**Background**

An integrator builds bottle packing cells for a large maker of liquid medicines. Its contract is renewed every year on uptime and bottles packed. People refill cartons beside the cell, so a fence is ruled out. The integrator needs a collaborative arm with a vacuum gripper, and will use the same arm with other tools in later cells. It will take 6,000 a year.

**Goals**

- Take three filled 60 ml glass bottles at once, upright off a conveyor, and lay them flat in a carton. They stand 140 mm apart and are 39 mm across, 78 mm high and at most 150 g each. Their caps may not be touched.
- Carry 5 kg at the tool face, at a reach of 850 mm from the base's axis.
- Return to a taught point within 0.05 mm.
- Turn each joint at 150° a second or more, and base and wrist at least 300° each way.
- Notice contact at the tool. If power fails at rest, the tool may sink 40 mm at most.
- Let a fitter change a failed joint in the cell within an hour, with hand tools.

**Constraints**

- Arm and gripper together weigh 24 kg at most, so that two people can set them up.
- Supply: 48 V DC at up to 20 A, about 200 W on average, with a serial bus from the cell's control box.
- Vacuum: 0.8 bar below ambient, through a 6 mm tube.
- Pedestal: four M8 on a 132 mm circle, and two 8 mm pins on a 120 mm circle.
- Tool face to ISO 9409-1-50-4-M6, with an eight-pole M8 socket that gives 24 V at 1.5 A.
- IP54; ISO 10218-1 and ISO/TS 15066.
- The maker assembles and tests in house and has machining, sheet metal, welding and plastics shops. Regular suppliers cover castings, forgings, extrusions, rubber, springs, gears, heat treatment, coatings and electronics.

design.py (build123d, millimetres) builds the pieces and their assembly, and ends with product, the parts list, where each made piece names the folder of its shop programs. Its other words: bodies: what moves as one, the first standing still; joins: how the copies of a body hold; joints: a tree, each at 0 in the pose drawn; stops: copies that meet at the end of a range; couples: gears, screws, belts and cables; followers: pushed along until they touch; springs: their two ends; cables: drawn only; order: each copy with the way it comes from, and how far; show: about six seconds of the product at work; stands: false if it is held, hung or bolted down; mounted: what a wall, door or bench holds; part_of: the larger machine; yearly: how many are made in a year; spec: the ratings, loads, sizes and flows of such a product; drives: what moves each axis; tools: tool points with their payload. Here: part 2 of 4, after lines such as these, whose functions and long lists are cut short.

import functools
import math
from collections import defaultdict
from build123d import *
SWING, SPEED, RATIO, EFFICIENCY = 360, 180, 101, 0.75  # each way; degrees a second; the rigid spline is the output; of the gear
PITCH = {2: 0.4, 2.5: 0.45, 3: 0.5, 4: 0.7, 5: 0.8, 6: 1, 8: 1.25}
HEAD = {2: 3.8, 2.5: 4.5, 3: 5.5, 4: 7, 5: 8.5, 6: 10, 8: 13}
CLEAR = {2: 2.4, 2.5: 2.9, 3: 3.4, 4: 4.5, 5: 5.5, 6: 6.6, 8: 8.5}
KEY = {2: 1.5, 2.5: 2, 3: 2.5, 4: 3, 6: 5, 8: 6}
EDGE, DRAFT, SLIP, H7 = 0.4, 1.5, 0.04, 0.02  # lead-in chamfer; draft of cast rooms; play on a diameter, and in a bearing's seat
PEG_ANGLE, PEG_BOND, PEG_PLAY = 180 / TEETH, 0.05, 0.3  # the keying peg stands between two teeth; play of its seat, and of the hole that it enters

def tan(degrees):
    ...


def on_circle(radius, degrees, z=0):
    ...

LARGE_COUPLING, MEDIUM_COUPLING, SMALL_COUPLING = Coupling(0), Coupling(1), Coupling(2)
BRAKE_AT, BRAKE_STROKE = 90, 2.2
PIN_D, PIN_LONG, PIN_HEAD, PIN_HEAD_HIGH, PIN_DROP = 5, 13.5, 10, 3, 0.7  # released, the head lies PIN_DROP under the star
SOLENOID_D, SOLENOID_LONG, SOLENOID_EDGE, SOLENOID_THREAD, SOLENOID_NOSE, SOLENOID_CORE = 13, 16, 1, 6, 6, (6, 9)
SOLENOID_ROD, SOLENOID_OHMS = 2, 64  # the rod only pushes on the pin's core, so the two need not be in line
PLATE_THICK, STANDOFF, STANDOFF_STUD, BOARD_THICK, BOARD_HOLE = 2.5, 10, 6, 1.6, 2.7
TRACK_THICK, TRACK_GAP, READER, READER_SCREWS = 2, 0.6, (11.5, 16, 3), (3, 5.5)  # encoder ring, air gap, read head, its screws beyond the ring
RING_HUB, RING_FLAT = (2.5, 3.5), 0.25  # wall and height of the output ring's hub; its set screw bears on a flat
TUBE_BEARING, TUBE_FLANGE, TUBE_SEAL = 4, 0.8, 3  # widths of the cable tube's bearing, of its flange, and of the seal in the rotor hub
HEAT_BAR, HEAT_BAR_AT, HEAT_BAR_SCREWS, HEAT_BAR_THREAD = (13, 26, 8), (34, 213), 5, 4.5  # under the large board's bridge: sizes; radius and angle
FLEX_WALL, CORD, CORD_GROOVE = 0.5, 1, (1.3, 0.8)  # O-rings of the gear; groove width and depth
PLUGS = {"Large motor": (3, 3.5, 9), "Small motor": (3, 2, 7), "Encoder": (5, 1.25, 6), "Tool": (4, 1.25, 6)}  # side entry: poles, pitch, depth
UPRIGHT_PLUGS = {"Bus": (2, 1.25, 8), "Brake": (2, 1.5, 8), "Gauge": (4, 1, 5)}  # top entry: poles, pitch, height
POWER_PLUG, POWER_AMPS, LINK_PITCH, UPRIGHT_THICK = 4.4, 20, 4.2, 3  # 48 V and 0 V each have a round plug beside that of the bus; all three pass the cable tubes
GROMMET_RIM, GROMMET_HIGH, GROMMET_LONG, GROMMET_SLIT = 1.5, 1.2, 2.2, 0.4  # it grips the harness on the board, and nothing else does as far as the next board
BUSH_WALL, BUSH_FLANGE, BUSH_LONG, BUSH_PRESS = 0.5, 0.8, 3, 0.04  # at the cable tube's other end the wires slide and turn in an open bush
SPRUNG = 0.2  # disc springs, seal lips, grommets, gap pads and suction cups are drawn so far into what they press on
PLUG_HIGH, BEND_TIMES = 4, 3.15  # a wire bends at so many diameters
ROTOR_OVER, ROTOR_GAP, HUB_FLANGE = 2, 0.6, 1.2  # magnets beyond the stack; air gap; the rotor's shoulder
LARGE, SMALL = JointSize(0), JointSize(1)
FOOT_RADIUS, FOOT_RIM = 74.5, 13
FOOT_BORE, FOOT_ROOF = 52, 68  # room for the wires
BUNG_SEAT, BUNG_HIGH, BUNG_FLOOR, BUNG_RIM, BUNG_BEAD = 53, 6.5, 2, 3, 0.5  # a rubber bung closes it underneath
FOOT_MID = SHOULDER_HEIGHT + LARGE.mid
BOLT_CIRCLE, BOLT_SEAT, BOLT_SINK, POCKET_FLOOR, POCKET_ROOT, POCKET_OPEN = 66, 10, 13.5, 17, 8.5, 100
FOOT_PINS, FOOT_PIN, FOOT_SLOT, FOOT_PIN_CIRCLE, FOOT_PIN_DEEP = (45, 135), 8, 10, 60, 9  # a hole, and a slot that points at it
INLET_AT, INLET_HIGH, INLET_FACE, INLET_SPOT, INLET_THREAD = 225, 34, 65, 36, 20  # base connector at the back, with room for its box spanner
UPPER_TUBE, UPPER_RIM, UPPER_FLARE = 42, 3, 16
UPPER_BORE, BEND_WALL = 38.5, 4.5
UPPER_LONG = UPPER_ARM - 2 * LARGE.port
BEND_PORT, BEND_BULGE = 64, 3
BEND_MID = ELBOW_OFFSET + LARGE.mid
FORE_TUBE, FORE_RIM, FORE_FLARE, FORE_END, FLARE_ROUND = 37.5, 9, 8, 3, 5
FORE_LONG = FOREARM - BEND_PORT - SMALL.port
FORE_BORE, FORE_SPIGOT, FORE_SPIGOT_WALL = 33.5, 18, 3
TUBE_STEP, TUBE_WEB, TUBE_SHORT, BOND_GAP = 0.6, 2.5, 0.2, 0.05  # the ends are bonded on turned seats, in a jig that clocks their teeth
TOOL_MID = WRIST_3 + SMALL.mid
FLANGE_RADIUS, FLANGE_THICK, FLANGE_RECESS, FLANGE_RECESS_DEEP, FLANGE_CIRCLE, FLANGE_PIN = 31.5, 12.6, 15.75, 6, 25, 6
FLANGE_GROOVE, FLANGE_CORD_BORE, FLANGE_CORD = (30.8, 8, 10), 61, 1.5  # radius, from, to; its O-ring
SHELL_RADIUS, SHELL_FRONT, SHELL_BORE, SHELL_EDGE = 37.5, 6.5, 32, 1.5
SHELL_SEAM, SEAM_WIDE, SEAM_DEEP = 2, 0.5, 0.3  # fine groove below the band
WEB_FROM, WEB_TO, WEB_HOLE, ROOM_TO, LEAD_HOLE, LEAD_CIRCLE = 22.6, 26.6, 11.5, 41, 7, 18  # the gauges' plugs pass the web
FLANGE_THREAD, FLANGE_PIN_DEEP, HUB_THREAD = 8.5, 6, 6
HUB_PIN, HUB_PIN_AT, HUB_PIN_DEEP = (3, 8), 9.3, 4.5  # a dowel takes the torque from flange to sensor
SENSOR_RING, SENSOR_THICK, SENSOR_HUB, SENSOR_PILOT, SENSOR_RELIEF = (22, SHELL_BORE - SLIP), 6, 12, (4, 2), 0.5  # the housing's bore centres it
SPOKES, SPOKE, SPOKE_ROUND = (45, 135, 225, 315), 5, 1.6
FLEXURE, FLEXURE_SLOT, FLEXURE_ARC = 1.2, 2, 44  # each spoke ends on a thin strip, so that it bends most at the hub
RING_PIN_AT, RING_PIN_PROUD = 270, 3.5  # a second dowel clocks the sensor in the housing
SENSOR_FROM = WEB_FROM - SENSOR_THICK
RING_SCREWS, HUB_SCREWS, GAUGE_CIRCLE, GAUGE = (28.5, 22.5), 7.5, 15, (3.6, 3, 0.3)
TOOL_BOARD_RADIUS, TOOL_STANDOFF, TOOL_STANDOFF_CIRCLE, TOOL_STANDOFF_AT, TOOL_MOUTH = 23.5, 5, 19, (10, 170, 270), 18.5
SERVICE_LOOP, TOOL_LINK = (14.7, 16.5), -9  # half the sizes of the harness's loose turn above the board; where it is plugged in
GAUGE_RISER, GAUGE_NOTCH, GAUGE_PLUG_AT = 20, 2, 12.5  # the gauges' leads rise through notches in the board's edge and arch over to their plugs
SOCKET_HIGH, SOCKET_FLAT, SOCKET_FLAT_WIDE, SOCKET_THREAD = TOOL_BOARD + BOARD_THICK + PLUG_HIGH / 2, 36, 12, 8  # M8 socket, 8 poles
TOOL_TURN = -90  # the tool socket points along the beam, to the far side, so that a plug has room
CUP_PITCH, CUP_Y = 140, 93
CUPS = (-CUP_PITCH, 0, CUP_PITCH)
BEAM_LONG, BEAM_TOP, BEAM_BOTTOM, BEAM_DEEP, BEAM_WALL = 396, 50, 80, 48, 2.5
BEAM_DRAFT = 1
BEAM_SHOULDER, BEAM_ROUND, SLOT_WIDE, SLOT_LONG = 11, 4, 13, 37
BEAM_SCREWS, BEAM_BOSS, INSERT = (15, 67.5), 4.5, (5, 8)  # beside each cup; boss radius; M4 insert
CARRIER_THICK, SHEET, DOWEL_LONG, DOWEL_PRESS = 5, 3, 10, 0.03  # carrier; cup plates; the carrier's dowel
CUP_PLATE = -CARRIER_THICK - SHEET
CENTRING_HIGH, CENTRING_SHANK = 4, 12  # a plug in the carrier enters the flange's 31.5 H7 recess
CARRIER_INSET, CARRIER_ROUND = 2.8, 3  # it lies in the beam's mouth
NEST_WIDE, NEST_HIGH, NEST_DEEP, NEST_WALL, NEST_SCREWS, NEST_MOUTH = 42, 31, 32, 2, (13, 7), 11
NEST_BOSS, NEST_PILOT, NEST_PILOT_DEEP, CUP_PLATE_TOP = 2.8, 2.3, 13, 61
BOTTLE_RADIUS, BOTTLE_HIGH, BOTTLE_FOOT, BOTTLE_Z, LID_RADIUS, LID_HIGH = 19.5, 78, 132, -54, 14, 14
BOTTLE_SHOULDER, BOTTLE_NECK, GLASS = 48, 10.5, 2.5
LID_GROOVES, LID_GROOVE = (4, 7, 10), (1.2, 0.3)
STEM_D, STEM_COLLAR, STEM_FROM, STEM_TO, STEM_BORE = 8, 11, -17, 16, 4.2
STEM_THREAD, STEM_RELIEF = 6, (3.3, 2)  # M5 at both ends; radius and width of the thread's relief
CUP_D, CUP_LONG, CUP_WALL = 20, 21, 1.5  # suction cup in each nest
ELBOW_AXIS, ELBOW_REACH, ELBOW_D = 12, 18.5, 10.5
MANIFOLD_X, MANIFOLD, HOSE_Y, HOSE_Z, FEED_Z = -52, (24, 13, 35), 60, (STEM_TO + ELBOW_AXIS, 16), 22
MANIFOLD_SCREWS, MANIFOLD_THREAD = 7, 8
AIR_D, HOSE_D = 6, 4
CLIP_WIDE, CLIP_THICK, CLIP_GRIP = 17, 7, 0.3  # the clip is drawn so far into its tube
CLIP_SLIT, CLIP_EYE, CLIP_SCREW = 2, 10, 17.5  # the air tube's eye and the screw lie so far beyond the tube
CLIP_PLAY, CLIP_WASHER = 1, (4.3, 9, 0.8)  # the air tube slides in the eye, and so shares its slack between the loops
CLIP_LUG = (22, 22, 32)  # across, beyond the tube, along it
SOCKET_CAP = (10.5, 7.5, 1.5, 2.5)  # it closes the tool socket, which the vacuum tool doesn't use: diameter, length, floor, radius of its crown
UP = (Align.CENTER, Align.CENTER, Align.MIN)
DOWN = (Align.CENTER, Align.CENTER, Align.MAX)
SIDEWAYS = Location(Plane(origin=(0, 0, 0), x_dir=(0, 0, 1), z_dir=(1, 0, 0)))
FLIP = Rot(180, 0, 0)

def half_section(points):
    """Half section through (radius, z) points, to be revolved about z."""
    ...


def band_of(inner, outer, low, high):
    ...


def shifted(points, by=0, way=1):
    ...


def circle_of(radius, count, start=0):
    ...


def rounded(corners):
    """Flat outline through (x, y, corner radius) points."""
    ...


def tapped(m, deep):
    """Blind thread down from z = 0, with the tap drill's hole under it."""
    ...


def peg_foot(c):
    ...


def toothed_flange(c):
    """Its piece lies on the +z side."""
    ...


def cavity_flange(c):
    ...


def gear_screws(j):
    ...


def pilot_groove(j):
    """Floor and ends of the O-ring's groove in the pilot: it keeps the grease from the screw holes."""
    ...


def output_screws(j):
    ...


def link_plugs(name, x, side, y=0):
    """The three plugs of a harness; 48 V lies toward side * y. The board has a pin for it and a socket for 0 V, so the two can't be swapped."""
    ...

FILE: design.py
@functools.cache
def drive_board(j):
    with BuildPart() as board:
        with BuildSketch():
            Circle(j.board_radius)
            with Locations((j.mouth + 0.5, 0)):
                Rectangle(10, 2 * j.board_radius, align=(Align.MIN, Align.CENTER), mode=Mode.SUBTRACT)
            with Locations(on_circle(j.solenoid_circle, BRAKE_AT)):
                Circle(SOLENOID_D / 2 + 1, mode=Mode.SUBTRACT)
            Circle(j.tube_bore, mode=Mode.SUBTRACT)
            with Locations(*[on_circle(j.standoff_circle, a) for a in j.standoff_at]):
                Circle(BOARD_HOLE / 2, mode=Mode.SUBTRACT)
        extrude(amount=BOARD_THICK)
    return board.part


def make_large_drive_board():
    return drive_board(LARGE)


def make_small_drive_board():
    return drive_board(SMALL)


# ---------------------------------------------------------------- foot, tubes and elbow bend


def foot_outside():
    c = LARGE_COUPLING
    return [(FOOT_RADIUS - EDGE, 0), (FOOT_RADIUS, EDGE), (FOOT_RADIUS, FOOT_RIM), (c.skin, FOOT_MID - c.half)]


def foot_inside():
    c = LARGE_COUPLING
    return [(BUNG_SEAT + EDGE, 0), (BUNG_SEAT, 2 * EDGE), (BUNG_SEAT, BUNG_HIGH), (FOOT_BORE, BUNG_HIGH), (FOOT_BORE, FOOT_ROOF), (c.throat, FOOT_ROOF + FOOT_BORE - c.throat)]


def pocket_corners():
    """A bolt pocket seen from above: a V, rounded about the bolt."""
    apex = BOLT_CIRCLE - POCKET_ROOT / math.sin(math.radians(POCKET_OPEN / 2))
    far = FOOT_RADIUS + 5
    return [(apex, 0, POCKET_ROOT), (far, -(far - apex) * tan(POCKET_OPEN / 2), 0), (far, (far - apex) * tan(POCKET_OPEN / 2), 0)]


INLET = Rot(0, 0, INLET_AT) * Pos(INLET_FACE, 0, INLET_HIGH) * SIDEWAYS


@functools.cache
def make_foot():
    c = LARGE_COUPLING
    with BuildPart() as foot:
        revolve(half_section([*foot_outside(), (c.throat, FOOT_MID - c.half), *foot_inside()[::-1]]), Axis.Z)
        with BuildSketch(Plane.XY.offset(POCKET_FLOOR)):
            with PolarLocations(0, 4):
                add(rounded(pocket_corners()))
        extrude(amount=FOOT_MID, mode=Mode.SUBTRACT)
        with Locations(*[(x, y, POCKET_FLOOR) for x, y in circle_of(BOLT_CIRCLE, 4)]):
            CounterBoreHole(CLEAR[8] / 2, BOLT_SINK / 2, POCKET_FLOOR - BOLT_SEAT, POCKET_FLOOR)
        with BuildSketch():
            with Locations(on_circle(FOOT_PIN_CIRCLE, FOOT_PINS[0])):
                Circle(FOOT_PIN / 2)
            with Locations(on_circle(FOOT_PIN_CIRCLE, FOOT_PINS[1])):
                SlotOverall(FOOT_SLOT, FOOT_PIN)
        extrude(amount=FOOT_PIN_DEEP, mode=Mode.SUBTRACT)
        mouths = foot.faces().sort_by(Axis.Z)[0].inner_wires().filter_by(lambda wire: FOOT_PIN_CIRCLE - 5 < wire.distance_to((0, 0, 0)) < FOOT_PIN_CIRCLE)
        chamfer(mouths.edges(), EDGE)
        with Locations(INLET):
            Cylinder(INLET_SPOT / 2, FOOT_RADIUS, align=UP, mode=Mode.SUBTRACT)
            Cylinder(INLET_THREAD / 2, INLET_FACE / 2, align=DOWN, mode=Mode.SUBTRACT)
        with Locations((0, 0, FOOT_MID)):
            add(cavity_flange(c))
    return foot.part


@functools.cache
def make_foot_bung():
    """Its bead is squeezed in the foot's bore."""
    edge, bead, low, inner = BUNG_SEAT - 0.3, BUNG_SEAT + BUNG_BEAD, 0.5, BUNG_SEAT - BUNG_RIM
    middle = (low + BUNG_HIGH) / 2
    with BuildPart() as bung:
        revolve(half_section([(0, low), (edge, low), (bead, middle), (edge, BUNG_HIGH), (inner, BUNG_HIGH), (inner - 0.3, low + BUNG_FLOOR), (0, low + BUNG_FLOOR)]), Axis.Z)
    return bung.part


def flare(c, rim, long, tube):
    """From the band's side over the rim and the cone to the tube, with a radius in the root."""
    slope = math.atan2(c.skin - tube, long)
    root, run = c.half + rim + long, FLARE_ROUND * math.tan(slope / 2)
    return [(c.skin - EDGE, c.half), (c.skin, c.half + EDGE), (c.skin, c.half + rim), (tube + run * math.sin(slope), root - run * math.cos(slope)), (tube, root + run)]


def turned(points, rounds):
    """As half_section(), with an arc in place of the line that follows each point listed in rounds."""
    at = [Vector(r, 0, z) for r, z in points]
    return Face(Wire([Edge.make_tangent_arc(a, a - at[k - 1], b) if k in rounds else Edge.make_line(a, b) for k, (a, b) in enumerate(zip(at, at[1:] + at[:1]))]))


def upper_flare():
    return flare(LARGE_COUPLING, UPPER_RIM, UPPER_FLARE, UPPER_TUBE)


def fore_flare():
    return flare(MEDIUM_COUPLING, FORE_RIM, FORE_FLARE, FORE_TUBE)


def flare_inside(c, outside):
    """From the lip along the tube's seat to the bore for the pilot."""
    (tube, lip), floor = outside[-1], c.half + TUBE_WEB
    return [(tube - TUBE_STEP + BOND_GAP, lip), (tube - TUBE_STEP + BOND_GAP, floor), (c.bore, floor), (c.bore, c.half)]


def tube_seat(c, outside):
    """The end of a tube in a flare, whose lip stops on its step and lies flush with it."""
    (tube, lip), end = outside[-1], c.half + TUBE_WEB + TUBE_SHORT
    return [(tube - TUBE_STEP - EDGE, end), (tube - TUBE_STEP, end + EDGE), (tube - TUBE_STEP, lip), (tube, lip)]


def flared_end(c, outside):
    with BuildPart() as end:
        revolve(turned([*outside, *flare_inside(c, outside)], (3,)), Axis.Z)
        add(toothed_flange(c))
    return end.part


@functools.cache
def make_upper_flare():
    return flared_end(LARGE_COUPLING, upper_flare())


@functools.cache
def make_forearm_flare():
    return flared_end(MEDIUM_COUPLING, fore_flare())


@functools.cache
def make_upper_tube():
    seat = tube_seat(LARGE_COUPLING, upper_flare())
    end = [(UPPER_BORE, seat[0][1]), *seat]
    with BuildPart() as tube:
        revolve(half_section([*end, *shifted(end, UPPER_LONG, -1)[::-1]]), Axis.Z)
    return tube.part


FORE_COLLAR = SMALL_COUPLING.half + FORE_END
FORE_SEAT = FORE_BORE + TUBE_STEP / 2


def forearm_seat():
    """The tube's bore at the wrist, from its end inward."""
    end = FORE_LONG - FORE_COLLAR
    return [(FORE_SEAT + EDGE, end), (FORE_SEAT, end - EDGE), (FORE_SEAT, end - FORE_SPIGOT - 1), (FORE_BORE, end - FORE_SPIGOT - 2)]


@functools.cache
def make_forearm_tube():
    seat = tube_seat(MEDIUM_COUPLING, fore_flare())
    with BuildPart() as tube:
        revolve(half_section([(FORE_BORE, seat[0][1]), *seat, (FORE_TUBE, FORE_LONG - FORE_COLLAR), *forearm_seat()]), Axis.Z)
    return tube.part


def forearm_end_outline():
    """The plug at the wrist: its outside from the band to the end of its spigot, and its bore from there back."""
    c, spigot, end = SMALL_COUPLING, FORE_SEAT - BOND_GAP, FORE_COLLAR + FORE_SPIGOT
    outside = [(FORE_TUBE - EDGE, c.half), (FORE_TUBE, c.half + EDGE), (FORE_TUBE, FORE_COLLAR), (spigot, FORE_COLLAR), (spigot, end - EDGE), (spigot - EDGE, end)]
    return outside, [(spigot - FORE_SPIGOT_WALL, end), (spigot - FORE_SPIGOT_WALL, FORE_COLLAR + FORE_SPIGOT_WALL), (c.bore, FORE_COLLAR), (c.bore, c.half)]


@functools.cache
def make_forearm_end():
    outside, inside = forearm_end_outline()
    with BuildPart() as end:
        revolve(half_section([*outside, *inside]), Axis.Z)
        add(toothed_flange(SMALL_COUPLING))
    return end.part


BEND_TOP, BEND_SIDE = BEND_MID - LARGE_COUPLING.half, BEND_PORT - MEDIUM_COUPLING.half


@functools.cache
def bend_skin(wall=0):
    """Circles swung about the inner corner, from the elbow's size down to the forearm's; with a wall, the room in it."""
    circles = []
    for k in range(7):
        share, angle = k / 6, math.radians(15 * k)
        eased = (1 - math.cos(math.pi * share)) / 2
        reach = BEND_SIDE + (BEND_TOP - BEND_SIDE) * eased + BEND_BULGE * math.sin(2 * angle) ** 2
        radius = LARGE_COUPLING.skin + (MEDIUM_COUPLING.skin - LARGE_COUPLING.skin) * eased - wall
        inward = Vector(math.cos(angle), 0, math.sin(angle))
        plane = Plane(Vector(BEND_SIDE, 0, BEND_TOP) - inward * reach, x_dir=inward, z_dir=(math.sin(angle), 0, -math.cos(angle)))
        circles.append(Face(Wire.make_circle(radius, plane)))
    with BuildPart() as skin:
        loft(circles)
        if wall:
            split(bisect_by=Plane.XY.offset(BEND_TOP - wall), keep=Keep.BOTTOM)
            split(bisect_by=Plane.YZ.offset(BEND_SIDE - wall), keep=Keep.BOTTOM)
    return skin.part


BEND_ENDS = ((LARGE_COUPLING, Pos(0, 0, BEND_MID)), (MEDIUM_COUPLING, Pos(BEND_PORT, 0, 0) * SIDEWAYS))


@functools.cache
def make_elbow_bend():
    with BuildPart() as bend:
        add(bend_skin())
        add(bend_skin(BEND_WALL), mode=Mode.SUBTRACT)
        for c, end in BEND_ENDS:
            with Locations(end):
                Cylinder(c.throat, c.half + BEND_WALL + 1, align=DOWN, mode=Mode.SUBTRACT)
                add(cavity_flange(c))
    return bend.part


# ---------------------------------------------------------------- tool flange with its force sensor

SOCKET = Rot(0, 0, 90) * Pos(SOCKET_FLAT, 0, SOCKET_HIGH) * SIDEWAYS
TOOL_STANDOFFS = [on_circle(TOOL_STANDOFF_CIRCLE, a)[:2] for a in TOOL_STANDOFF_AT]
RING_PIN = on_circle(RING_SCREWS[0], RING_PIN_AT)[:2]
TOOL_LEADS = (-3.8, 3.8)  # the socket has two leads, whose plugs pass its threaded hole
TOOL_PLUGS = {**link_plugs("link", 0, 1, TOOL_LINK), **{name: ("Tool", Pos(x, TOOL_MOUTH) * Rot(0, 0, 90)) for name, x in zip(("tool power", "tool inputs"), TOOL_LEADS)},
              **{f"gauges {k}": ("Gauge", Rot(0, 0, a) * Pos(GAUGE_PLUG_AT, 0) * Rot(0, 0, 90)) for k, a in enumerate(SPOKES, 1)}}
SEAM_TO = TOOL_MID - SMALL_COUPLING.half - SHELL_SEAM


def shell_outside():
    top = TOOL_MID - SMALL_COUPLING.half
    return [(SHELL_RADIUS - SHELL_EDGE, SHELL_FRONT), (SHELL_RADIUS, SHELL_FRONT + SHELL_EDGE), (SHELL_RADIUS, top - EDGE), (SHELL_RADIUS - EDGE, top)]


def shell_front():
    return [(SHELL_BORE + EDGE, SHELL_FRONT), (SHELL_BORE, SHELL_FRONT + 2 * EDGE), (SHELL_BORE, WEB_FROM), (WEB_HOLE, WEB_FROM)]


@functools.cache
def make_tool_housing():
    c = SMALL_COUPLING
    room = [(c.throat, TOOL_MID - c.half), (c.throat, ROOM_TO), (SHELL_BORE, ROOM_TO), (SHELL_BORE, WEB_TO), (WEB_HOLE, WEB_TO)]
    with BuildPart() as shell:
        revolve(half_section([*shell_outside(), *room, *shell_front()[::-1]]), Axis.Z)
        revolve(band_of(SHELL_RADIUS - SEAM_DEEP, SHELL_RADIUS, SEAM_TO - SEAM_WIDE, SEAM_TO), Axis.Z, mode=Mode.SUBTRACT)
        with BuildSketch(Plane.XY.offset(WEB_FROM)):
            with Locations(*circle_of(RING_SCREWS[0], 8, RING_SCREWS[1])):
                Circle(3 / 2)
            with Locations(*TOOL_STANDOFFS):
                Circle(2.5 / 2)
            with Locations(*[on_circle(LEAD_CIRCLE, a) for a in SPOKES]):
                Circle(LEAD_HOLE / 2)
            with Locations(RING_PIN):
                Circle(HUB_PIN[0] / 2)
        extrude(amount=WEB_TO - WEB_FROM, mode=Mode.SUBTRACT)
        with Locations(SOCKET):
            Box(SOCKET_FLAT_WIDE, 2 * SHELL_RADIUS, 5, align=UP, mode=Mode.SUBTRACT)
            Cylinder(SOCKET_THREAD / 2, 8, align=DOWN, mode=Mode.SUBTRACT)
        with Locations((0, 0, TOOL_MID)):
            add(cavity_flange(c))
    return shell.part


@functools.cache
def sensor_window(corner=SPOKE_ROUND):
    with BuildSketch() as window:
        Circle(SENSOR_RING[0])
        Circle(SENSOR_HUB, mode=Mode.SUBTRACT)
        with Locations((SPOKE / 2, SPOKE / 2)):
            Rectangle(SENSOR_RING[0], SENSOR_RING[0], align=(Align.MIN, Align.MIN), mode=Mode.INTERSECT)
        fillet(window.vertices(), corner)
    return window.face()


FLEXURE_CIRCLE = SENSOR_RING[0] + FLEXURE + FLEXURE_SLOT / 2
SENSOR_LAND = FLEXURE_CIRCLE + FLEXURE_SLOT / 2 + 0.3  # the frame bears on the web from here out


@functools.cache
def make_sensor_frame():
    outer, pilot, relief = SENSOR_RING[1], SENSOR_PILOT[0], SENSOR_THICK - SENSOR_RELIEF
    with BuildPart() as frame:
        revolve(half_section([(pilot, 0), (outer - EDGE, 0), (outer, EDGE), (outer, SENSOR_THICK - EDGE), (outer - EDGE, SENSOR_THICK), (SENSOR_LAND, SENSOR_THICK), (SENSOR_LAND, relief), (pilot, relief)]), Axis.Z)
        with BuildSketch():
            with PolarLocations(0, len(SPOKES), SPOKES[0]):
                add(sensor_window())
                SlotArc(Edge.make_circle(FLEXURE_CIRCLE, start_angle=-FLEXURE_ARC / 2, end_angle=FLEXURE_ARC / 2), FLEXURE_SLOT)
            with Locations(*circle_of(RING_SCREWS[0], 8, RING_SCREWS[1]), *circle_of(HUB_SCREWS, 6)):
                Circle(CLEAR[3] / 2)
            with Locations(RING_PIN):
                Circle(HUB_PIN[0] / 2)
        extrude(amount=SENSOR_THICK, mode=Mode.SUBTRACT)
        with Locations((0, HUB_PIN_AT)):
            Cylinder(HUB_PIN[0] / 2, HUB_PIN_DEEP, align=UP, mode=Mode.SUBTRACT)
    return frame.part


def gauge_places():
    """On the sensor frame: one on each face of each spoke's root. Opposite faces make a half bridge."""
    high = SENSOR_THICK - SENSOR_RELIEF
    return [Rot(0, 0, a) * Pos(GAUGE_CIRCLE, 0, high / 2) * Rot(90 * k, 0, 0) * Pos(0, 0, (high, SPOKE)[k % 2] / 2) for a in SPOKES for k in range(4)]


def flange_face():
    return [(0, FLANGE_RECESS_DEEP), (FLANGE_RECESS, FLANGE_RECESS_DEEP), (FLANGE_RECESS, EDGE), (FLANGE_RECESS + EDGE, 0), (FLANGE_RADIUS - EDGE, 0), (FLANGE_RADIUS, EDGE)]


def flange_back():
    pilot, top = SENSOR_PILOT[0] - SLIP / 2, SENSOR_FROM + SENSOR_PILOT[1]
    return [(FLANGE_RADIUS, FLANGE_THICK - EDGE), (FLANGE_RADIUS - EDGE, FLANGE_THICK), (SENSOR_HUB, FLANGE_THICK), (SENSOR_HUB, SENSOR_FROM), (pilot, SENSOR_FROM), (pilot, top - EDGE), (pilot - EDGE, top), (0, top)]


FLANGE_SCREWS = circle_of(FLANGE_CIRCLE, 4, 45)


@functools.cache
def make_tool_flange():
    with BuildPart() as flange:
        revolve(half_section([*flange_face(), *flange_back()]), Axis.Z)
        revolve(band_of(FLANGE_GROOVE[0], FLANGE_RADIUS, *FLANGE_GROOVE[1:]), Axis.Z, mode=Mode.SUBTRACT)
        with Locations(*[Pos(x, y) * FLIP for x, y in FLANGE_SCREWS]):
            add(tapped(6, FLANGE_THREAD), mode=Mode.SUBTRACT)
        with Locations((0, FLANGE_CIRCLE)):
            Cylinder(FLANGE_PIN / 2, FLANGE_PIN_DEEP, align=UP, mode=Mode.SUBTRACT)
        with Locations(*[(x, y, SENSOR_FROM) for x, y in circle_of(HUB_SCREWS, 6)]):
            add(tapped(3, HUB_THREAD), mode=Mode.SUBTRACT)
        with Locations((0, HUB_PIN_AT, SENSOR_FROM)):
            Cylinder(HUB_PIN[0] / 2, HUB_PIN_DEEP, align=DOWN, mode=Mode.SUBTRACT)
    return flange.part


@functools.cache
def make_tool_board():
    with BuildPart() as board:
        with BuildSketch():
            Circle(TOOL_BOARD_RADIUS)
            with Locations(*TOOL_STANDOFFS):
                Circle(BOARD_HOLE / 2, mode=Mode.SUBTRACT)
            with PolarLocations(TOOL_BOARD_RADIUS, len(SPOKES), SPOKES[0]):
                SlotCenterToCenter(2 * (TOOL_BOARD_RADIUS - GAUGE_RISER), GAUGE_NOTCH, mode=Mode.SUBTRACT)
        extrude(amount=BOARD_THICK)
    return board.part


# ---------------------------------------------------------------- vacuum tool and the air tube's clips

BEAM_HOLES = [(cup + side * BEAM_SCREWS[0], BEAM_SCREWS[1]) for cup in CUPS for side in (-1, 1)]
MANIFOLD_HOLES = [(MANIFOLD_X + side * MANIFOLD_SCREWS, HOSE_Y) for side in (-1, 1)]
NEST_HOLES = [(side * NEST_SCREWS[0], NEST_SCREWS[1]) for side in (-1, 1)]
CARRIER_PIN = on_circle(FLANGE_CIRCLE, 90 - TOOL_TURN)[:2]


def carrier_corners():
    end, top, bottom, head = BEAM_LONG / 2 - CARRIER_INSET, BEAM_TOP + CARRIER_INSET, BEAM_BOTTOM - CARRIER_INSET, FLANGE_RADIUS
    right = [(head, -head, head - 0.5), (head, top, CARRIER_ROUND), (end, top, CARRIER_ROUND), (end, bottom, CARRIER_ROUND)]
    return right + [(-x, y, r) for x, y, r in right[::-1]]


def carrier_holes():
    return [(*CARRIER_PIN, FLANGE_PIN - DOWEL_PRESS), (0, 0, CENTRING_SHANK), *[(x, y, CLEAR[6]) for x, y in FLANGE_SCREWS], *[(x, y, CLEAR[4]) for x, y in BEAM_HOLES], *[(x, y, CLEAR[4]) for x, y in MANIFOLD_HOLES]]


def cup_plate_corners():
    top, bottom, side = CUP_PLATE_TOP - CUP_Y, NEST_HIGH / 2, NEST_WIDE / 2
    return [(side, top, 3), (side, bottom, 3), (-side, bottom, 3), (-side, top, 3)]


def cup_plate_holes():
    return [(0, 0, STEM_D + 0.2), *[(side * BEAM_SCREWS[0], BEAM_SCREWS[1] - CUP_Y, CLEAR[4]) for side in (-1, 1)], *[(x, y, CLEAR[3] + 0.2) for x, y in NEST_HOLES]]


def flat_plate(corners, holes, thick):
    with BuildPart() as plate:
        with BuildSketch():
            add(rounded(corners))
            for x, y, d in holes:
                with Locations((x, y)):
                    Circle(d / 2, mode=Mode.SUBTRACT)
        extrude(amount=thick)
    return plate.part


@functools.cache
def make_carrier():
    return flat_plate(carrier_corners(), carrier_holes(), CARRIER_THICK)


def centring_outline():
    """From the end of its shank to its top; z = 0 is the tool face. The head is 31.5 h7."""
    shank, head, end = (CENTRING_SHANK + DOWEL_PRESS) / 2, FLANGE_RECESS - H7 / 2, EDGE - CARRIER_THICK
    return [(shank - EDGE, end), (shank, end + EDGE), (shank, 0), (head, 0), (head, CENTRING_HIGH - EDGE), (head - EDGE, CENTRING_HIGH)]


@functools.cache
def make_centring_plug():
    outline = centring_outline()
    with BuildPart() as plug:
        revolve(half_section([(0, outline[0][1]), *outline, (0, CENTRING_HIGH)]), Axis.Z)
    return plug.part


@functools.cache
def make_cup_plate():
    return flat_plate(cup_plate_corners(), cup_plate_holes(), SHEET)


@functools.cache
def beam_skin(wall=0):
    """The beam's outside, open toward the carrier; with a wall, the room in it."""
    top, bottom, deep = BEAM_TOP + wall, BEAM_BOTTOM - wall, BEAM_DEEP - wall
    cut = BEAM_SHOULDER - wall * (2 - math.sqrt(2))
    with BuildPart() as skin:
        with BuildSketch(Plane.XY.offset(-CARRIER_THICK)):
            with Locations((0, (top + bottom) / 2)):
                Rectangle(BEAM_LONG - 2 * wall, bottom - top)
        extrude(amount=deep + CARRIER_THICK, taper=BEAM_DRAFT)
        split(bisect_by=Plane((0, top + cut, deep), z_dir=(0, -1, 1)), keep=Keep.BOTTOM)
        fillet(skin.edges().filter_by(lambda edge: edge.center().Z > 1), BEAM_ROUND - wall)
    return skin.part


def beam_slots():
    """Slots from the open side: one for each elbow underneath; on top, one for the air tube and one for the carrier's neck."""
    slots, on_top = [], [(MANIFOLD_X, BEAM_TOP, AIR_D + 2, FEED_Z + AIR_D / 2 + 1), (0, BEAM_TOP, 2 * (FLANGE_RADIUS + CARRIER_ROUND + 1), 0.3)]
    for x, y, wide, long in [*[(cup, BEAM_BOTTOM, SLOT_WIDE, SLOT_LONG) for cup in CUPS], *on_top]:
        mouth = wide / 2 + (long + CARRIER_THICK) * tan(BEAM_DRAFT)
        face = rounded([(-mouth, -CARRIER_THICK, 0), (mouth, -CARRIER_THICK, 0), (wide / 2, long, 1.5), (-wide / 2, long, 1.5)])
        slots.append(Solid.extrude(Plane((x, y + 2 * BEAM_WALL, 0), x_dir=(1, 0, 0), z_dir=(0, -1, 0)) * face, (0, -4 * BEAM_WALL, 0)))
    return slots


@functools.cache
def beam_bosses():
    with BuildPart() as bosses:
        with BuildSketch():
            with Locations(*BEAM_HOLES):
                Circle(BEAM_BOSS)
                Rectangle(1.5, BEAM_BOTTOM - BEAM_SCREWS[1] - BEAM_WALL, align=(Align.CENTER, Align.MIN))
        extrude(amount=BEAM_DEEP, taper=-0.6)
        add(beam_skin(BEAM_WALL / 2), mode=Mode.INTERSECT)
    return bosses.part


def beam_cores():
    """The inserts' seats, and the cored holes behind them."""
    (d, long), deep = INSERT, BEAM_DEEP - BEAM_WALL
    core = Solid.revolve(half_section([(0, 0), (d / 2, 0), (d / 2, long), (d / 2 - 0.2, long), (d / 2 - 0.2 - (deep - long) * tan(0.6), deep), (0, deep)]), 360, Axis.Z)
    return [Pos(x, y) * core for x, y in BEAM_HOLES]


@functools.cache
def make_beam():
    with BuildPart() as beam:
        add(beam_skin())
        add(beam_skin(BEAM_WALL), mode=Mode.SUBTRACT)
        add(beam_bosses())
        add(beam_cores() + beam_slots(), mode=Mode.SUBTRACT)
    return beam.part


@functools.cache
def nest_skin(wall=0):
    """A block that stands on the cup plate, hollowed to the bottle's side; with a wall, the room in it."""
    with BuildPart() as skin:
        with BuildSketch():
            RectangleRounded(NEST_WIDE - 2 * wall, NEST_HIGH - 2 * wall, 3 - wall)
        extrude(amount=NEST_DEEP - wall, taper=1)
        with Locations((0, 0, CUP_PLATE - BOTTLE_Z)):
            Cylinder(BOTTLE_RADIUS + wall, 2 * NEST_HIGH, rotation=(90, 0, 0), mode=Mode.SUBTRACT)
    return skin.part


@functools.cache
def make_nest():
    with BuildPart() as nest:
        with Locations(*NEST_HOLES):
            Cone(NEST_BOSS, NEST_BOSS + NEST_DEEP * tan(0.6), NEST_DEEP, align=UP)
        add(nest_skin(NEST_WALL / 2), mode=Mode.INTERSECT)
        add(nest_skin() - nest_skin(NEST_WALL))
        Cone(NEST_MOUTH + NEST_DEEP * tan(1), NEST_MOUTH, NEST_DEEP, align=UP, mode=Mode.SUBTRACT)
        with Locations(*NEST_HOLES):
            Cone(NEST_PILOT / 2, NEST_PILOT / 2 - 0.2, NEST_PILOT_DEEP, align=UP, mode=Mode.SUBTRACT)
    return nest.part


def stem_outline():
    """From the cup's seat over the collar, which bears on the cup plate, and the M8 x 1 thread to the elbow's seat."""
    collar, thread, seat = STEM_COLLAR / 2, STEM_D / 2, CUP_PLATE
    return [(collar - EDGE, STEM_FROM), (collar, STEM_FROM + EDGE), (collar, seat), (thread, seat), (thread, STEM_TO - 0.6), (thread - 0.6, STEM_TO)]

@functools.cache
def make_stem():
    bore, port, deep = STEM_BORE / 2, 5 / 2, STEM_THREAD
    inside = [(port, STEM_TO), (port, STEM_TO - deep), (bore, STEM_TO - deep), (bore, STEM_FROM + deep), (port, STEM_FROM + deep), (port, STEM_FROM)]
    with BuildPart() as stem:
        revolve(half_section([*stem_outline(), *inside]), Axis.Z)
        revolve(band_of(STEM_RELIEF[0], STEM_D / 2, CUP_PLATE, CUP_PLATE + STEM_RELIEF[1]), Axis.Z, mode=Mode.SUBTRACT)
    return stem.part


@functools.cache
def clip_outline(tube):
    across, beyond, _ = CLIP_LUG
    with BuildSketch() as outline:
        Circle(tube + CLIP_THICK)
        Rectangle(tube + beyond, across, align=(Align.MIN, Align.CENTER))
        fillet([v for v in outline.vertices() if abs(v.Y) > 1], 3)
        Circle(tube - CLIP_GRIP, mode=Mode.SUBTRACT)
        with Locations((tube + CLIP_EYE, 0)):
            Circle((AIR_D + CLIP_PLAY) / 2, mode=Mode.SUBTRACT)
        Rectangle(2 * tube, CLIP_SLIT, align=(Align.MIN, Align.CENTER), mode=Mode.SUBTRACT)
    return outline.face()


def clip_screw(tube):
    return Pos(tube + CLIP_SCREW, CLIP_LUG[0] / 2, CLIP_LUG[2] / 2) * Rot(-90, 0, 0)


@functools.cache
def clip(tube):
    with BuildPart() as ring:
        extrude(clip_outline(tube), CLIP_LUG[2])
        with BuildSketch(Plane.XY.offset(CLIP_WIDE)):
            Circle(tube + CLIP_THICK + 1)
            Rectangle(2 * tube, CLIP_LUG[0], align=(Align.MIN, Align.CENTER), mode=Mode.SUBTRACT)
        extrude(amount=CLIP_LUG[2], mode=Mode.SUBTRACT)
        with Locations(clip_screw(tube)):
            Cylinder(CLEAR[4] / 2, CLIP_LUG[0], align=DOWN, mode=Mode.SUBTRACT)
    return ring.part


def make_upper_clip():
    return clip(UPPER_TUBE)


def make_forearm_clip():
    return clip(FORE_TUBE)


# ---------------------------------------------------------------- bought parts


@functools.cache
def make_ring(inner, outer, high):
    with BuildPart() as ring:
        revolve(band_of(inner, outer, 0, high), Axis.Z)
    return ring.part


def revolved(points):
    with BuildPart() as part:
        revolve(half_section(points), Axis.Z)
    return part.part


def hexagon(across):
    return Face(Wire.make_polygon([on_circle(across / math.sqrt(3), 60 * k) for k in range(6)]))


@functools.cache
def make_screw(m, long):
    head, tip = HEAD[m] / 2, 0.6 * PITCH[m]
    with BuildPart() as screw:
        revolve(half_section([(0, -long), (m / 2 - tip, -long), (m / 2, tip - long), (m / 2, 0), (head, 0), (head, 0.9 * m), (head - 0.1 * m, m), (0, m)]), Axis.Z)
        extrude(Pos(0, 0, m) * hexagon(KEY[m]), -0.55 * m, mode=Mode.SUBTRACT)
    return screw.part


@functools.cache
def make_set_screw(m, long):
    tip = 0.6 * PITCH[m]
    with BuildPart() as screw:
        revolve(half_section([(0, -long), (m / 2 - tip, -long), (m / 2, tip - long), (m / 2, 0), (0, 0)]), Axis.Z)
        extrude(hexagon(0.45 * m), -0.4 * long, mode=Mode.SUBTRACT)
    return screw.part


def make_washer(bore, outside, thick):
    return make_ring(bore / 2, outside / 2, thick)


@functools.cache
def make_tapping_screw():
    with BuildPart() as screw:
        revolve(half_section([(0, -9.5), (0.3, -9.5), (1.45, -7.2), (1.45, 0), (2.75, 0), (2.75, 1.4), (1.8, 2.4), (0, 2.4)]), Axis.Z)
        with BuildSketch(Plane.XY.offset(2.4)):
            Rectangle(3, 0.7)
            Rectangle(0.7, 3)
        extrude(amount=-1.3, mode=Mode.SUBTRACT)
    return screw.part


@functools.cache
def make_nut(m, across, high):
    with BuildPart() as nut:
        extrude(hexagon(across), high)
        revolve(half_section([(m / 2, 0), (across / 2, 0), (across / 2 + high / 2, high / 2), (across / 2, high), (m / 2, high)]), Axis.Z, mode=Mode.INTERSECT)
    return nut.part


@functools.cache
def make_lock_nut():
    with BuildPart() as nut:
        add(make_nut(4, 7, 3.2))
        revolve(half_section([(2, 3.2), (3.3, 3.2), (2.8, 5), (2, 5)]), Axis.Z)
    return nut.part


@functools.cache
def make_standoff(long):
    with BuildPart() as standoff:
        extrude(hexagon(5), long)
        Cylinder(2.5 / 2, STANDOFF_STUD, align=DOWN)
        with Locations((0, 0, long)):
            Cylinder(2.5 / 2, standoff_thread(long), align=DOWN, mode=Mode.SUBTRACT)
    return standoff.part


def standoff_thread(long):
    return min(long - 1.5, 5)


@functools.cache
def make_dowel(d, long):
    return revolved([(0, 0), (0.4 * d, 0), (d / 2, 0.1 * d), (d / 2, long - 0.1 * d), (0.4 * d, long), (0, long)])


@functools.cache
def make_o_ring(bore, cord):
    with BuildPart() as ring:
        Torus((bore + cord) / 2, cord / 2)
    return ring.part


@functools.cache
def make_disc_spring(sizes, fitted):
    """The inner edge stands on z = 0."""
    outer, inner, thick, high = sizes[0] / 2, sizes[1] / 2, sizes[2], fitted + SPRUNG
    return revolved([(inner, 0), (inner + 0.4, 0), (outer, high - thick), (outer, high), (outer - 0.4, high), (inner, thick)])


@functools.cache
def make_insert():
    return revolved([(2, 0), (INSERT[0] / 2, 0), (INSERT[0] / 2, -INSERT[1]), (2, -INSERT[1])])


@functools.cache
def make_bearing_inner(j):
    return make_ring(j.journal, j.inner_ring, j.bearing_wide)


@functools.cache
def make_bearing_outer(j):
    inner, outer, wide = j.inner_ring + 0.25, j.bearing_seat, j.bearing_wide
    return revolved([(inner, 0), (outer - 0.3, 0), (outer, 0.3), (outer, wide - 0.3), (outer - 0.3, wide), (inner, wide)])


@functools.cache
def make_shaft_seal(j):
    lip, wide, outer = j.collar - SPRUNG, j.seal_wide, j.seal + SPRUNG / 2
    return revolved([(outer, 0), (outer, wide), (lip + 0.8, wide), (lip + 0.6, wide - 1.2), (lip, 1.4), (lip, 1), (lip + 0.7, 0.4), (lip + 1.7, 0.4), (lip + 1.7, wide - 1.2), (j.seal - 1.2, wide - 1.2), (j.seal - 1.2, 0)])


@functools.cache
def make_tube_seal(j):
    """It turns with the rotor hub; its lip faces the grease and runs on the cable tube."""
    lip, outer, back = j.tube - SPRUNG, j.hub_seat + SPRUNG / 2, TUBE_SEAL - 0.8
    return revolved([(outer, 0), (outer, TUBE_SEAL), (lip + 0.5, TUBE_SEAL), (lip, 0.9), (lip + 0.6, 0.7), (lip + 1, back), (outer - 0.7, back), (outer - 0.7, 0)])


@functools.cache
def make_cable_bush(j):
    """Slit, so that it goes onto a finished harness. Its flange stands on z = 0."""
    bore, seat, rim = j.tube_bore - BUSH_WALL, j.tube_bore + BUSH_PRESS / 2, j.tube_seat - 0.1
    with BuildPart() as bush:
        revolve(half_section([(bore + 0.2, -BUSH_LONG), (seat, -BUSH_LONG), (seat, 0), (rim, 0), (rim, BUSH_FLANGE), (bore, BUSH_FLANGE), (bore, 0.5 - BUSH_LONG)]), Axis.Z)
        fillet(bush.faces().sort_by(Axis.Z)[-1].inner_wires()[0].edges(), BUSH_FLANGE)
        Box(rim, GROMMET_SLIT, 2 * BUSH_LONG, align=(Align.MIN, Align.CENTER, Align.CENTER), mode=Mode.SUBTRACT)
    return bush.part


def tube_race(j):
    return (j.tube + j.tube_bearing_seat) / 2


@functools.cache
def make_tube_bearing_inner(j):
    """z = 0 lies under the outer ring's flange."""
    return revolved([(j.tube, TUBE_FLANGE), (tube_race(j) - 0.1, TUBE_FLANGE), (tube_race(j) - 0.1, TUBE_FLANGE - TUBE_BEARING), (j.tube, TUBE_FLANGE - TUBE_BEARING)])


@functools.cache
def make_tube_bearing_outer(j):
    bore, seat, low = tube_race(j) + 0.1, j.tube_bearing_seat, TUBE_FLANGE - TUBE_BEARING
    return revolved([(bore, low), (seat - 0.2, low), (seat, low + 0.2), (seat, 0), (j.tube_flange, 0), (j.tube_flange, TUBE_FLANGE), (bore, TUBE_FLANGE)])


def gear_cords(j):
    """Bores of the O-rings at the housing and on the output flange's pilot."""
    return int(2 * (j.gear_circle - CLEAR[j.m] / 2 - CORD_GROOVE[0] - 0.1)), int(2 * pilot_groove(j)[0])


def cord_groove(j):
    inner = (gear_cords(j)[0] + CORD - CORD_GROOVE[0]) / 2
    return band_of(inner, inner + CORD_GROOVE[0], j.seat, j.seat - CORD_GROOVE[1])


def gear_holes(j):
    return [Solid.make_cylinder(CLEAR[j.m] / 2, j.seat - j.ring_face, Plane((x, y, j.ring_face))) for x, y in gear_screws(j)]


def race_middle(j):
    return (j.ring_face + j.seat - j.flex_flange) / 2


@functools.cache
def make_gear_ring(j):
    """Outer ring of the crossed roller bearing, with the rollers as a ridge inside it."""
    bore, outer, top, mid = j.race + 0.05, j.gear - SLIP / 2, j.seat - j.flex_flange, race_middle(j)
    with BuildPart() as ring:
        revolve(half_section([(bore, j.ring_face), (outer - EDGE, j.ring_face), (outer, j.ring_face + EDGE), (outer, top), (bore, top), (bore, mid + j.roller), (bore - j.roller, mid), (bore, mid - j.roller)]), Axis.Z)
        add(gear_holes(j), mode=Mode.SUBTRACT)
    return ring.part


@functools.cache
def make_flexspline(j):
    rim, outer, skin, low, mouth = j.race + 1, j.gear - SLIP / 2, j.seat - 1, j.seat - j.flex_flange, j.front + j.bearing_wide + 0.5
    with BuildPart() as hat:
        revolve(half_section([(rim, j.seat), (outer - EDGE, j.seat), (outer, j.seat - EDGE), (outer, low), (rim, low), (rim, skin - FLEX_WALL), (j.flex, skin - FLEX_WALL), (j.flex, mouth),
                         (j.flex - FLEX_WALL, mouth), (j.flex - FLEX_WALL, skin), (rim, skin)]), Axis.Z)
        revolve(cord_groove(j), Axis.Z, mode=Mode.SUBTRACT)
        add(gear_holes(j), mode=Mode.SUBTRACT)
    return hat.part


def spline_thread(j):
    return j.out_screw - (j.out_face - j.out_seat) + 2


@functools.cache
def make_rigid_spline(j):
    """The rigid spline, which is also the inner ring of the crossed roller bearing."""
    teeth, outer, top, mid, recess = j.flex + 0.05, j.race - 0.05, j.seat - j.flex_flange - 0.5, race_middle(j), j.out_face + j.pilot_long + 0.5
    with BuildPart() as spline:
        revolve(half_section([(j.pilot + 0.3, j.out_face), (outer, j.out_face), (outer, mid - j.roller + 0.04), (outer - j.roller + 0.04, mid), (outer, mid + j.roller - 0.04), (outer, top), (teeth + 1, top),
                         (teeth + 1, j.collar_from + 1), (teeth, j.collar_from), (teeth, recess), (j.pilot, recess), (j.pilot, j.out_face + 0.3)]), Axis.Z)
        with Locations(*[(x, y, j.out_face) for x, y in output_screws(j)]):
            Cylinder(j.m / 2, spline_thread(j), align=UP, mode=Mode.SUBTRACT)
    return spline.part


@functools.cache
def make_wave_generator(j):
    low, cam = j.front + j.bearing_wide, j.flex - FLEX_WALL - 0.03
    with BuildPart() as wave:
        with BuildSketch(Plane.XY.offset(low + 1)):
            Ellipse(cam, cam - 4 * j.flex / RATIO / 2)
            with PolarLocations((j.cam_seat + cam) / 2 - 0.5, 4, 45):
                Circle((cam - j.cam_seat) / 5, mode=Mode.SUBTRACT)
        extrude(amount=j.collar_from - low - 1)
        with Locations((0, 0, low)):
            Cylinder(j.inner_ring, 1, align=UP)
        with BuildSketch(Plane.XY.offset(low)):
            Circle(j.cam_seat)
            with Locations((j.cam_flat, 0)):
                Rectangle(5, 2 * j.collar, align=(Align.MIN, Align.CENTER), mode=Mode.SUBTRACT)
        extrude(amount=j.collar_from - low, mode=Mode.SUBTRACT)
    return wave.part


@functools.cache
def make_stator(j):
    with BuildPart() as stack:
        with BuildSketch():
            Circle(j.stator)
            Circle(j.air_gap, mode=Mode.SUBTRACT)
            with PolarLocations(j.air_gap, j.slots, 180 / j.slots):
                Rectangle(2.4, 1.2, mode=Mode.SUBTRACT)  # slot mouths between the teeth
        extrude(amount=j.stack)
    return stack.part


@functools.cache
def make_windings(j):
    outer, inner, edge = j.stator - j.stator_rim, j.air_gap + 1.3, 0.25 * j.winding
    head = [(inner, 0), (outer, 0), (outer, j.winding - edge), (outer - edge, j.winding), (inner + edge, j.winding), (inner, j.winding - edge)]
    with BuildPart() as coils:
        revolve(half_section(shifted(head, j.stack)), Axis.Z)
        revolve(half_section(shifted(head, 0, -1)), Axis.Z)
        with Locations((0, 0, -j.winding), (0, 0, j.stack + j.winding)):
            with PolarLocations((outer + inner) / 2, j.slots, 180 / j.slots):
                Box(outer - inner + 2, 1, 2 * edge - 0.2, mode=Mode.SUBTRACT)  # between the coils
    return coils.part


@functools.cache
def make_rotor(j):
    outer = j.air_gap - ROTOR_GAP
    with BuildPart() as rotor:
        with BuildSketch():
            Circle(outer)
            Circle(j.rotor_bore, mode=Mode.SUBTRACT)
            with PolarLocations(outer, j.poles):
                Rectangle(outer - j.rotor_bore, 0.5, mode=Mode.SUBTRACT)  # between the magnets
        extrude(amount=j.stack + 2 * ROTOR_OVER)
    return rotor.part


@functools.cache
def make_circlip(j):
    lug, inner = 1.4 * j.clip_wide, j.clip_groove
    with BuildPart() as ring:
        with BuildSketch():
            with Locations((0, 0.2 * j.clip_wide)):
                Circle(inner + 0.8 * j.clip_wide)
            with Locations((0, -0.6 * inner)):
                Rectangle(2.7 * lug, inner + lug, align=(Align.CENTER, Align.MAX))
            Circle(inner + lug, mode=Mode.INTERSECT)
            Circle(inner, mode=Mode.SUBTRACT)
            Rectangle(0.9 * lug, inner + 2 * lug, align=(Align.CENTER, Align.MAX), mode=Mode.SUBTRACT)
            with Locations(*[(side * 0.9 * lug, -inner - 0.35 * lug) for side in (-1, 1)]):
                Circle(0.22 * lug, mode=Mode.SUBTRACT)  # for the pliers
        extrude(amount=j.clip_thick)
    return ring.part


SOLENOID_END = (SOLENOID_LONG - SOLENOID_CORE[1] - BRAKE_STROKE) / 2
PLUNGER_LONG = SOLENOID_END + PLATE_THICK + LARGE.plate - LARGE.star + PIN_DROP


@functools.cache
def make_solenoid():
    rod, room, body, nose = SOLENOID_ROD / 2 + 0.05, SOLENOID_CORE[0] / 2 + 0.05, SOLENOID_D / 2, SOLENOID_THREAD / 2
    roof = SOLENOID_LONG - SOLENOID_END
    return revolved([(rod, -SOLENOID_NOSE), (nose, -SOLENOID_NOSE), (nose, 0), (body, 0), (body, SOLENOID_LONG - SOLENOID_EDGE), (body - SOLENOID_EDGE, SOLENOID_LONG), (rod, SOLENOID_LONG),
                     (rod, roof), (room, roof), (room, SOLENOID_END), (rod, SOLENOID_END)])


@functools.cache
def make_plunger():
    """z = 0 lies on the brake pin's head."""
    rod, core, top = SOLENOID_ROD / 2, SOLENOID_CORE[0] / 2, PLUNGER_LONG + SOLENOID_CORE[1]
    return revolved([(0, 0), (rod - 0.3, 0), (rod, 0.3), (rod, PLUNGER_LONG), (core, PLUNGER_LONG), (core, top), (0, top)])


@functools.cache
def make_read_head():
    """Its origin lies over the ring's edge."""
    long, wide, thick = READER
    with BuildPart() as head:
        with BuildSketch():
            with Locations((2 * READER_SCREWS[0] - long / 2, 0)):
                RectangleRounded(long, wide, 1)
            with Locations(*[(READER_SCREWS[0], side * READER_SCREWS[1]) for side in (-1, 1)]):
                Circle(1.1, mode=Mode.SUBTRACT)
        extrude(amount=thick)
    return head.part


@functools.cache
def make_gap_pad():
    with BuildPart() as pad:
        Box(*HEAT_BAR[:2], STANDOFF - HEAT_BAR[2] + SPRUNG, align=UP)
    return pad.part


def set_screw_seat(j):
    """On the output ring: the mouth of its set screw's hole."""
    return Pos(j.tube_seat + RING_HUB[0], 0, TRACK_THICK + RING_HUB[1] / 2) * SIDEWAYS


@functools.cache
def make_output_ring(j):
    hub, top = j.tube_seat + RING_HUB[0], TRACK_THICK + RING_HUB[1]
    with BuildPart() as ring:
        revolve(half_section([(j.tube_seat, 0), (j.track, 0), (j.track, TRACK_THICK), (hub, TRACK_THICK), (hub, top), (j.tube_seat, top)]), Axis.Z)
        with Locations(set_screw_seat(j)):
            Cylinder(2 / 2, 2 * RING_HUB[0], align=DOWN, mode=Mode.SUBTRACT)
    return ring.part


def plug_wide(kind):
    poles, pitch, _ = PLUGS[kind]
    return poles * pitch + 2


@functools.cache
def make_plug(kind):
    """Side-entry socket with its keyed plug in it; the wires leave at x = 0."""
    deep, wide = PLUGS[kind][2], plug_wide(kind)
    with BuildPart() as plug:
        with Locations((-2, 0, 0)):
            Box(deep - 2, wide, PLUG_HIGH, align=(Align.MAX, Align.CENTER, Align.MIN))
        with Locations((0, 0, PLUG_HIGH / 2)):
            Box(2, wide - 1.2, PLUG_HIGH - 0.8, align=(Align.MAX, Align.CENTER, Align.CENTER))
        with Locations((-0.5, 0, PLUG_HIGH - 0.4)):
            Box(deep / 2, wide / 3, 1, align=(Align.MAX, Align.CENTER, Align.MIN))  # latch and key
    return plug.part


@functools.cache
def make_upright_plug(kind):
    """Top-entry socket with its keyed plug in it; its poles lie along x."""
    poles, pitch, high = UPRIGHT_PLUGS[kind]
    with BuildPart() as plug:
        Box(poles * pitch + 2, UPRIGHT_THICK, high - 2, align=UP)
        Box(poles * pitch + 1, UPRIGHT_THICK - 0.6, high, align=UP)
    return plug.part


@functools.cache
def make_power_plug(sleeve):
    """A round contact with its mate; the sleeve, which ends at that height, belongs to the socket."""
    outer, high = POWER_PLUG / 2, UPRIGHT_PLUGS["Bus"][2]
    return revolved([(0, 0), (outer, 0), (outer, sleeve), (outer - 0.4, sleeve), (outer - 0.4, sleeve + 0.5), (outer, sleeve + 0.5), (outer, high), (0, high)])


@functools.cache
def make_socket(thread, inside, across, collar, barrel, long, poles):
    """Round panel socket, screwed into a wall from outside: thread, hexagon, barrel, pins."""
    with BuildPart() as socket:
        extrude(hexagon(across), collar)
        revolve(half_section([(0, -inside), (thread / 2, -inside), (thread / 2, 0), (barrel / 2, 0), (barrel / 2, long - EDGE), (barrel / 2 - EDGE, long), (0.38 * barrel, long), (0.38 * barrel, long - 2), (0, long - 2)]), Axis.Z)
        with BuildSketch(Plane.XY.offset(long - 2)):
            with Locations((0, 0), *circle_of(0.24 * barrel, poles - 1)):
                Circle(0.045 * barrel)
        extrude(amount=1.5)
    return socket.part


@functools.cache
def make_socket_cap():
    """Its floor, at z = 0, seals on the end of the socket's barrel."""
    across, long, floor, crown = SOCKET_CAP
    with BuildPart() as cap:
        revolve(half_section([(0, 0), (SOCKET_THREAD / 2, 0), (SOCKET_THREAD / 2, floor - long), (across / 2, floor - long), (across / 2, floor), (0, floor)]), Axis.Z)
        fillet(cap.edges().sort_by(Axis.Z)[-1], crown)
    return cap.part


@functools.cache
def make_gauge():
    with BuildPart() as gauge:
        Box(*GAUGE, align=UP)
    return gauge.part


@functools.cache
def make_cup_fitting():
    with BuildPart() as fitting:
        extrude(hexagon(8), -3)
        revolve(half_section([(0, 4.5), (2.5, 4.5), (2.5, 0), (2.25, -3), (2.25, -7.5), (0, -7.5)]), Axis.Z)
        Cylinder(1.1, 20, mode=Mode.SUBTRACT)
    return fitting.part


@functools.cache
def make_cup():
    """Drawn as it grips: its lip follows the bottle."""
    outside = [(3.75, -3), (3.75, -7.5), (9.2, -11.3), (9.2, -12.1), (6.15, -15.9), (CUP_D / 2, -CUP_LONG)]
    with BuildPart() as cup:
        revolve(half_section([*outside, *[(r - CUP_WALL, z) for r, z in outside[::-1]]]), Axis.Z)
        with Locations((0, 0, BOTTLE_Z - STEM_FROM)):
            Cylinder(BOTTLE_RADIUS - SPRUNG, 2 * CUP_D, rotation=(90, 0, 0), mode=Mode.SUBTRACT)
    return cup.part


@functools.cache
def make_air_elbow():
    body = ELBOW_D / 2
    with BuildPart() as elbow:
        extrude(hexagon(8), 4)
        revolve(half_section([(0, -4), (2.5, -4), (2.5, 4), (body - 0.5, 4), (body - 0.5, ELBOW_AXIS), (0, ELBOW_AXIS)]), Axis.Z)
        with Locations(Pos(0, 0, ELBOW_AXIS) * SIDEWAYS):
            add(revolved([(0, -body), (body - 1.5, -body), (body, 1.5 - body), (body, ELBOW_REACH - 2.2), (3, ELBOW_REACH - 2.2), (3, ELBOW_REACH - 1.1), (4, ELBOW_REACH - 1.1), (4, ELBOW_REACH), (0, ELBOW_REACH)]))
            add(revolved([(0, -1.5), (1.25, -1.5), (1.25, 3.5), (HOSE_D / 2 + 0.1, 3.5), (HOSE_D / 2 + 0.1, ELBOW_REACH), (0, ELBOW_REACH)]), mode=Mode.SUBTRACT)
        with Locations((0, 0, ELBOW_AXIS)):
            Cylinder(1.2, ELBOW_AXIS + 4, align=DOWN, mode=Mode.SUBTRACT)
    return elbow.part


MANIFOLD_PORTS = ((-1, HOSE_Z[0]), (1, HOSE_Z[0]), (1, HOSE_Z[1]))  # side and height of the push-in port for each cup


@functools.cache
def make_manifold():
    long, high, deep = MANIFOLD
    with BuildPart() as block:
        Box(long, high, deep, align=UP)
        chamfer(block.edges().filter_by(Axis.Z), 1)
        for side, z in MANIFOLD_PORTS:
            with Locations(Pos(0, 0, z) * Rot(0, side * 90, 0)):
                Cylinder(HOSE_D / 2 + 0.1, long / 2, align=UP, mode=Mode.SUBTRACT)
        with Locations(Pos(0, 0, FEED_Z) * Rot(90, 0, 0)):
            Cylinder(AIR_D / 2 + 0.1, high / 2, align=UP, mode=Mode.SUBTRACT)
        with Locations((0, 0, FEED_Z)):
            Cylinder(AIR_D / 2 + 0.5, HOSE_Z[0] - HOSE_Z[1] + HOSE_D + 1, mode=Mode.SUBTRACT)
        with Locations(*[(side * MANIFOLD_SCREWS, 0) for side in (-1, 1)]):
            Cylinder(4 / 2, MANIFOLD_THREAD, align=UP, mode=Mode.SUBTRACT)
    return block.part


@functools.cache
def make_bottle():
    def side(wall):
        radius, neck, top = BOTTLE_RADIUS - wall, BOTTLE_NECK - wall, BOTTLE_HIGH - 0.5
        with BuildSketch(Plane.XZ) as half:
            add(rounded([(0, wall, 0), (radius, wall, 4), (radius, BOTTLE_SHOULDER + 4 - wall / 2, 12), (neck, BOTTLE_SHOULDER + 13 - wall / 2, 2), (neck, top, 0), (0, top, 0)]))
        return half.sketch

    with BuildPart() as bottle:
        revolve(side(0), Axis.Z)
        revolve(band_of(BOTTLE_NECK - 1, LID_RADIUS - 0.5, BOTTLE_HIGH - LID_HIGH + 1, BOTTLE_HIGH - 0.5), Axis.Z)
        revolve(side(GLASS), Axis.Z, mode=Mode.SUBTRACT)
    return bottle.part


@functools.cache
def make_bottle_lid():
    outer, inner, (wide, deep) = LID_RADIUS, LID_RADIUS - 0.5, LID_GROOVE
    grooves = [corner for z in LID_GROOVES for corner in ((outer, wide / 2 - z), (outer - deep, -z), (outer, -wide / 2 - z))]
    return revolved([(0, 0), (outer - 1, 0), (outer, -1), *grooves, (outer, -LID_HIGH), (inner, -LID_HIGH), (inner, -0.5), (0, -0.5)])


# ---------------------------------------------------------------- where each copy stands, what joins it and when it goes in

PLACES, BODIES = defaultdict(list), defaultdict(list)
JOINS, JOINTS, COUPLES, DRIVES, STOPS, FOLLOWERS, SPRINGS, ORDER, COVERS = [], [], [], [], [], [], [], [], []
X, Y, Z = Vector(1, 0, 0), Vector(0, 1, 0), Vector(0, 0, 1)


def point(frame, *xyz):
    return [round(v, 3) for v in (frame * Pos(*xyz)).position]


def heading(frame, way):
    return [round(v, 6) for v in (frame * Pos(way)).position - frame.position]


def put(name, body, *places):
    PLACES[name] += places
    copies = [f"{name}-{len(PLACES[name]) - k}" for k in range(len(places))][::-1]
    BODIES[body] += copies
    return copies


def join(copies, to, how):
    JOINS.extend([copy, to[0], how] for copy in copies)


def step(copies, frame=None, way=None, travel=None, **more):
    return {"put": copies, **({"from": heading(frame, way), "travel": travel} if frame else {}), **more}


def group(name, steps, frame, way, travel):
    return [{"group": name, "steps": steps}, step([f"@{name}"], frame, way, travel)]


def screws(m, long, body, places):
    """They go in with thread locker, except through caps and into lock nuts; small washers come captive on their screws."""
    return put(f"Screw M{m}x{long}", body, *places)


def port_of(frame, port):
    return frame * Pos(port, 0, 0) * SIDEWAYS


def peg(c, frame, body, flange):
    """The keying peg, bonded into the flange with the cavities; returns its step."""
    dowel = put("Dowel {}x{}".format(*c.peg), body, frame * Pos(on_circle(c.peg_at, PEG_ANGLE, peg_foot(c))))
    join(dowel, flange, "glue")
    return step(dowel, frame, Z, 10)


def coupling(c, frame, body, flanges):
    """A matched pair of clamp halves, their screws and the band; returns the steps that close the clamp."""
    nut, half = put(f"{c.name} clamp nut", body, frame * Rot(0, 0, 180)), put(f"{c.name} clamp half", body, frame)
    pair = screws(c.m, c.screw_long, body, [frame * Pos(side * c.screw_at, c.screw_seat, 0) * Rot(-90, 0, 0) for side in (-1, 1)])
    cover = put(f"{c.name} band", body, frame)
    join(flanges, half, "clamp")
    join(cover, half, "clamp")  # the band is stretched over the clamp and holds by its own tension
    COVERS.append(step(cover, in_place="opened"))
    return [step(nut, frame, -Y, c.skin + 5), step(half, frame, Y, c.skin + 5), step(pair, frame, Y, c.skin)]
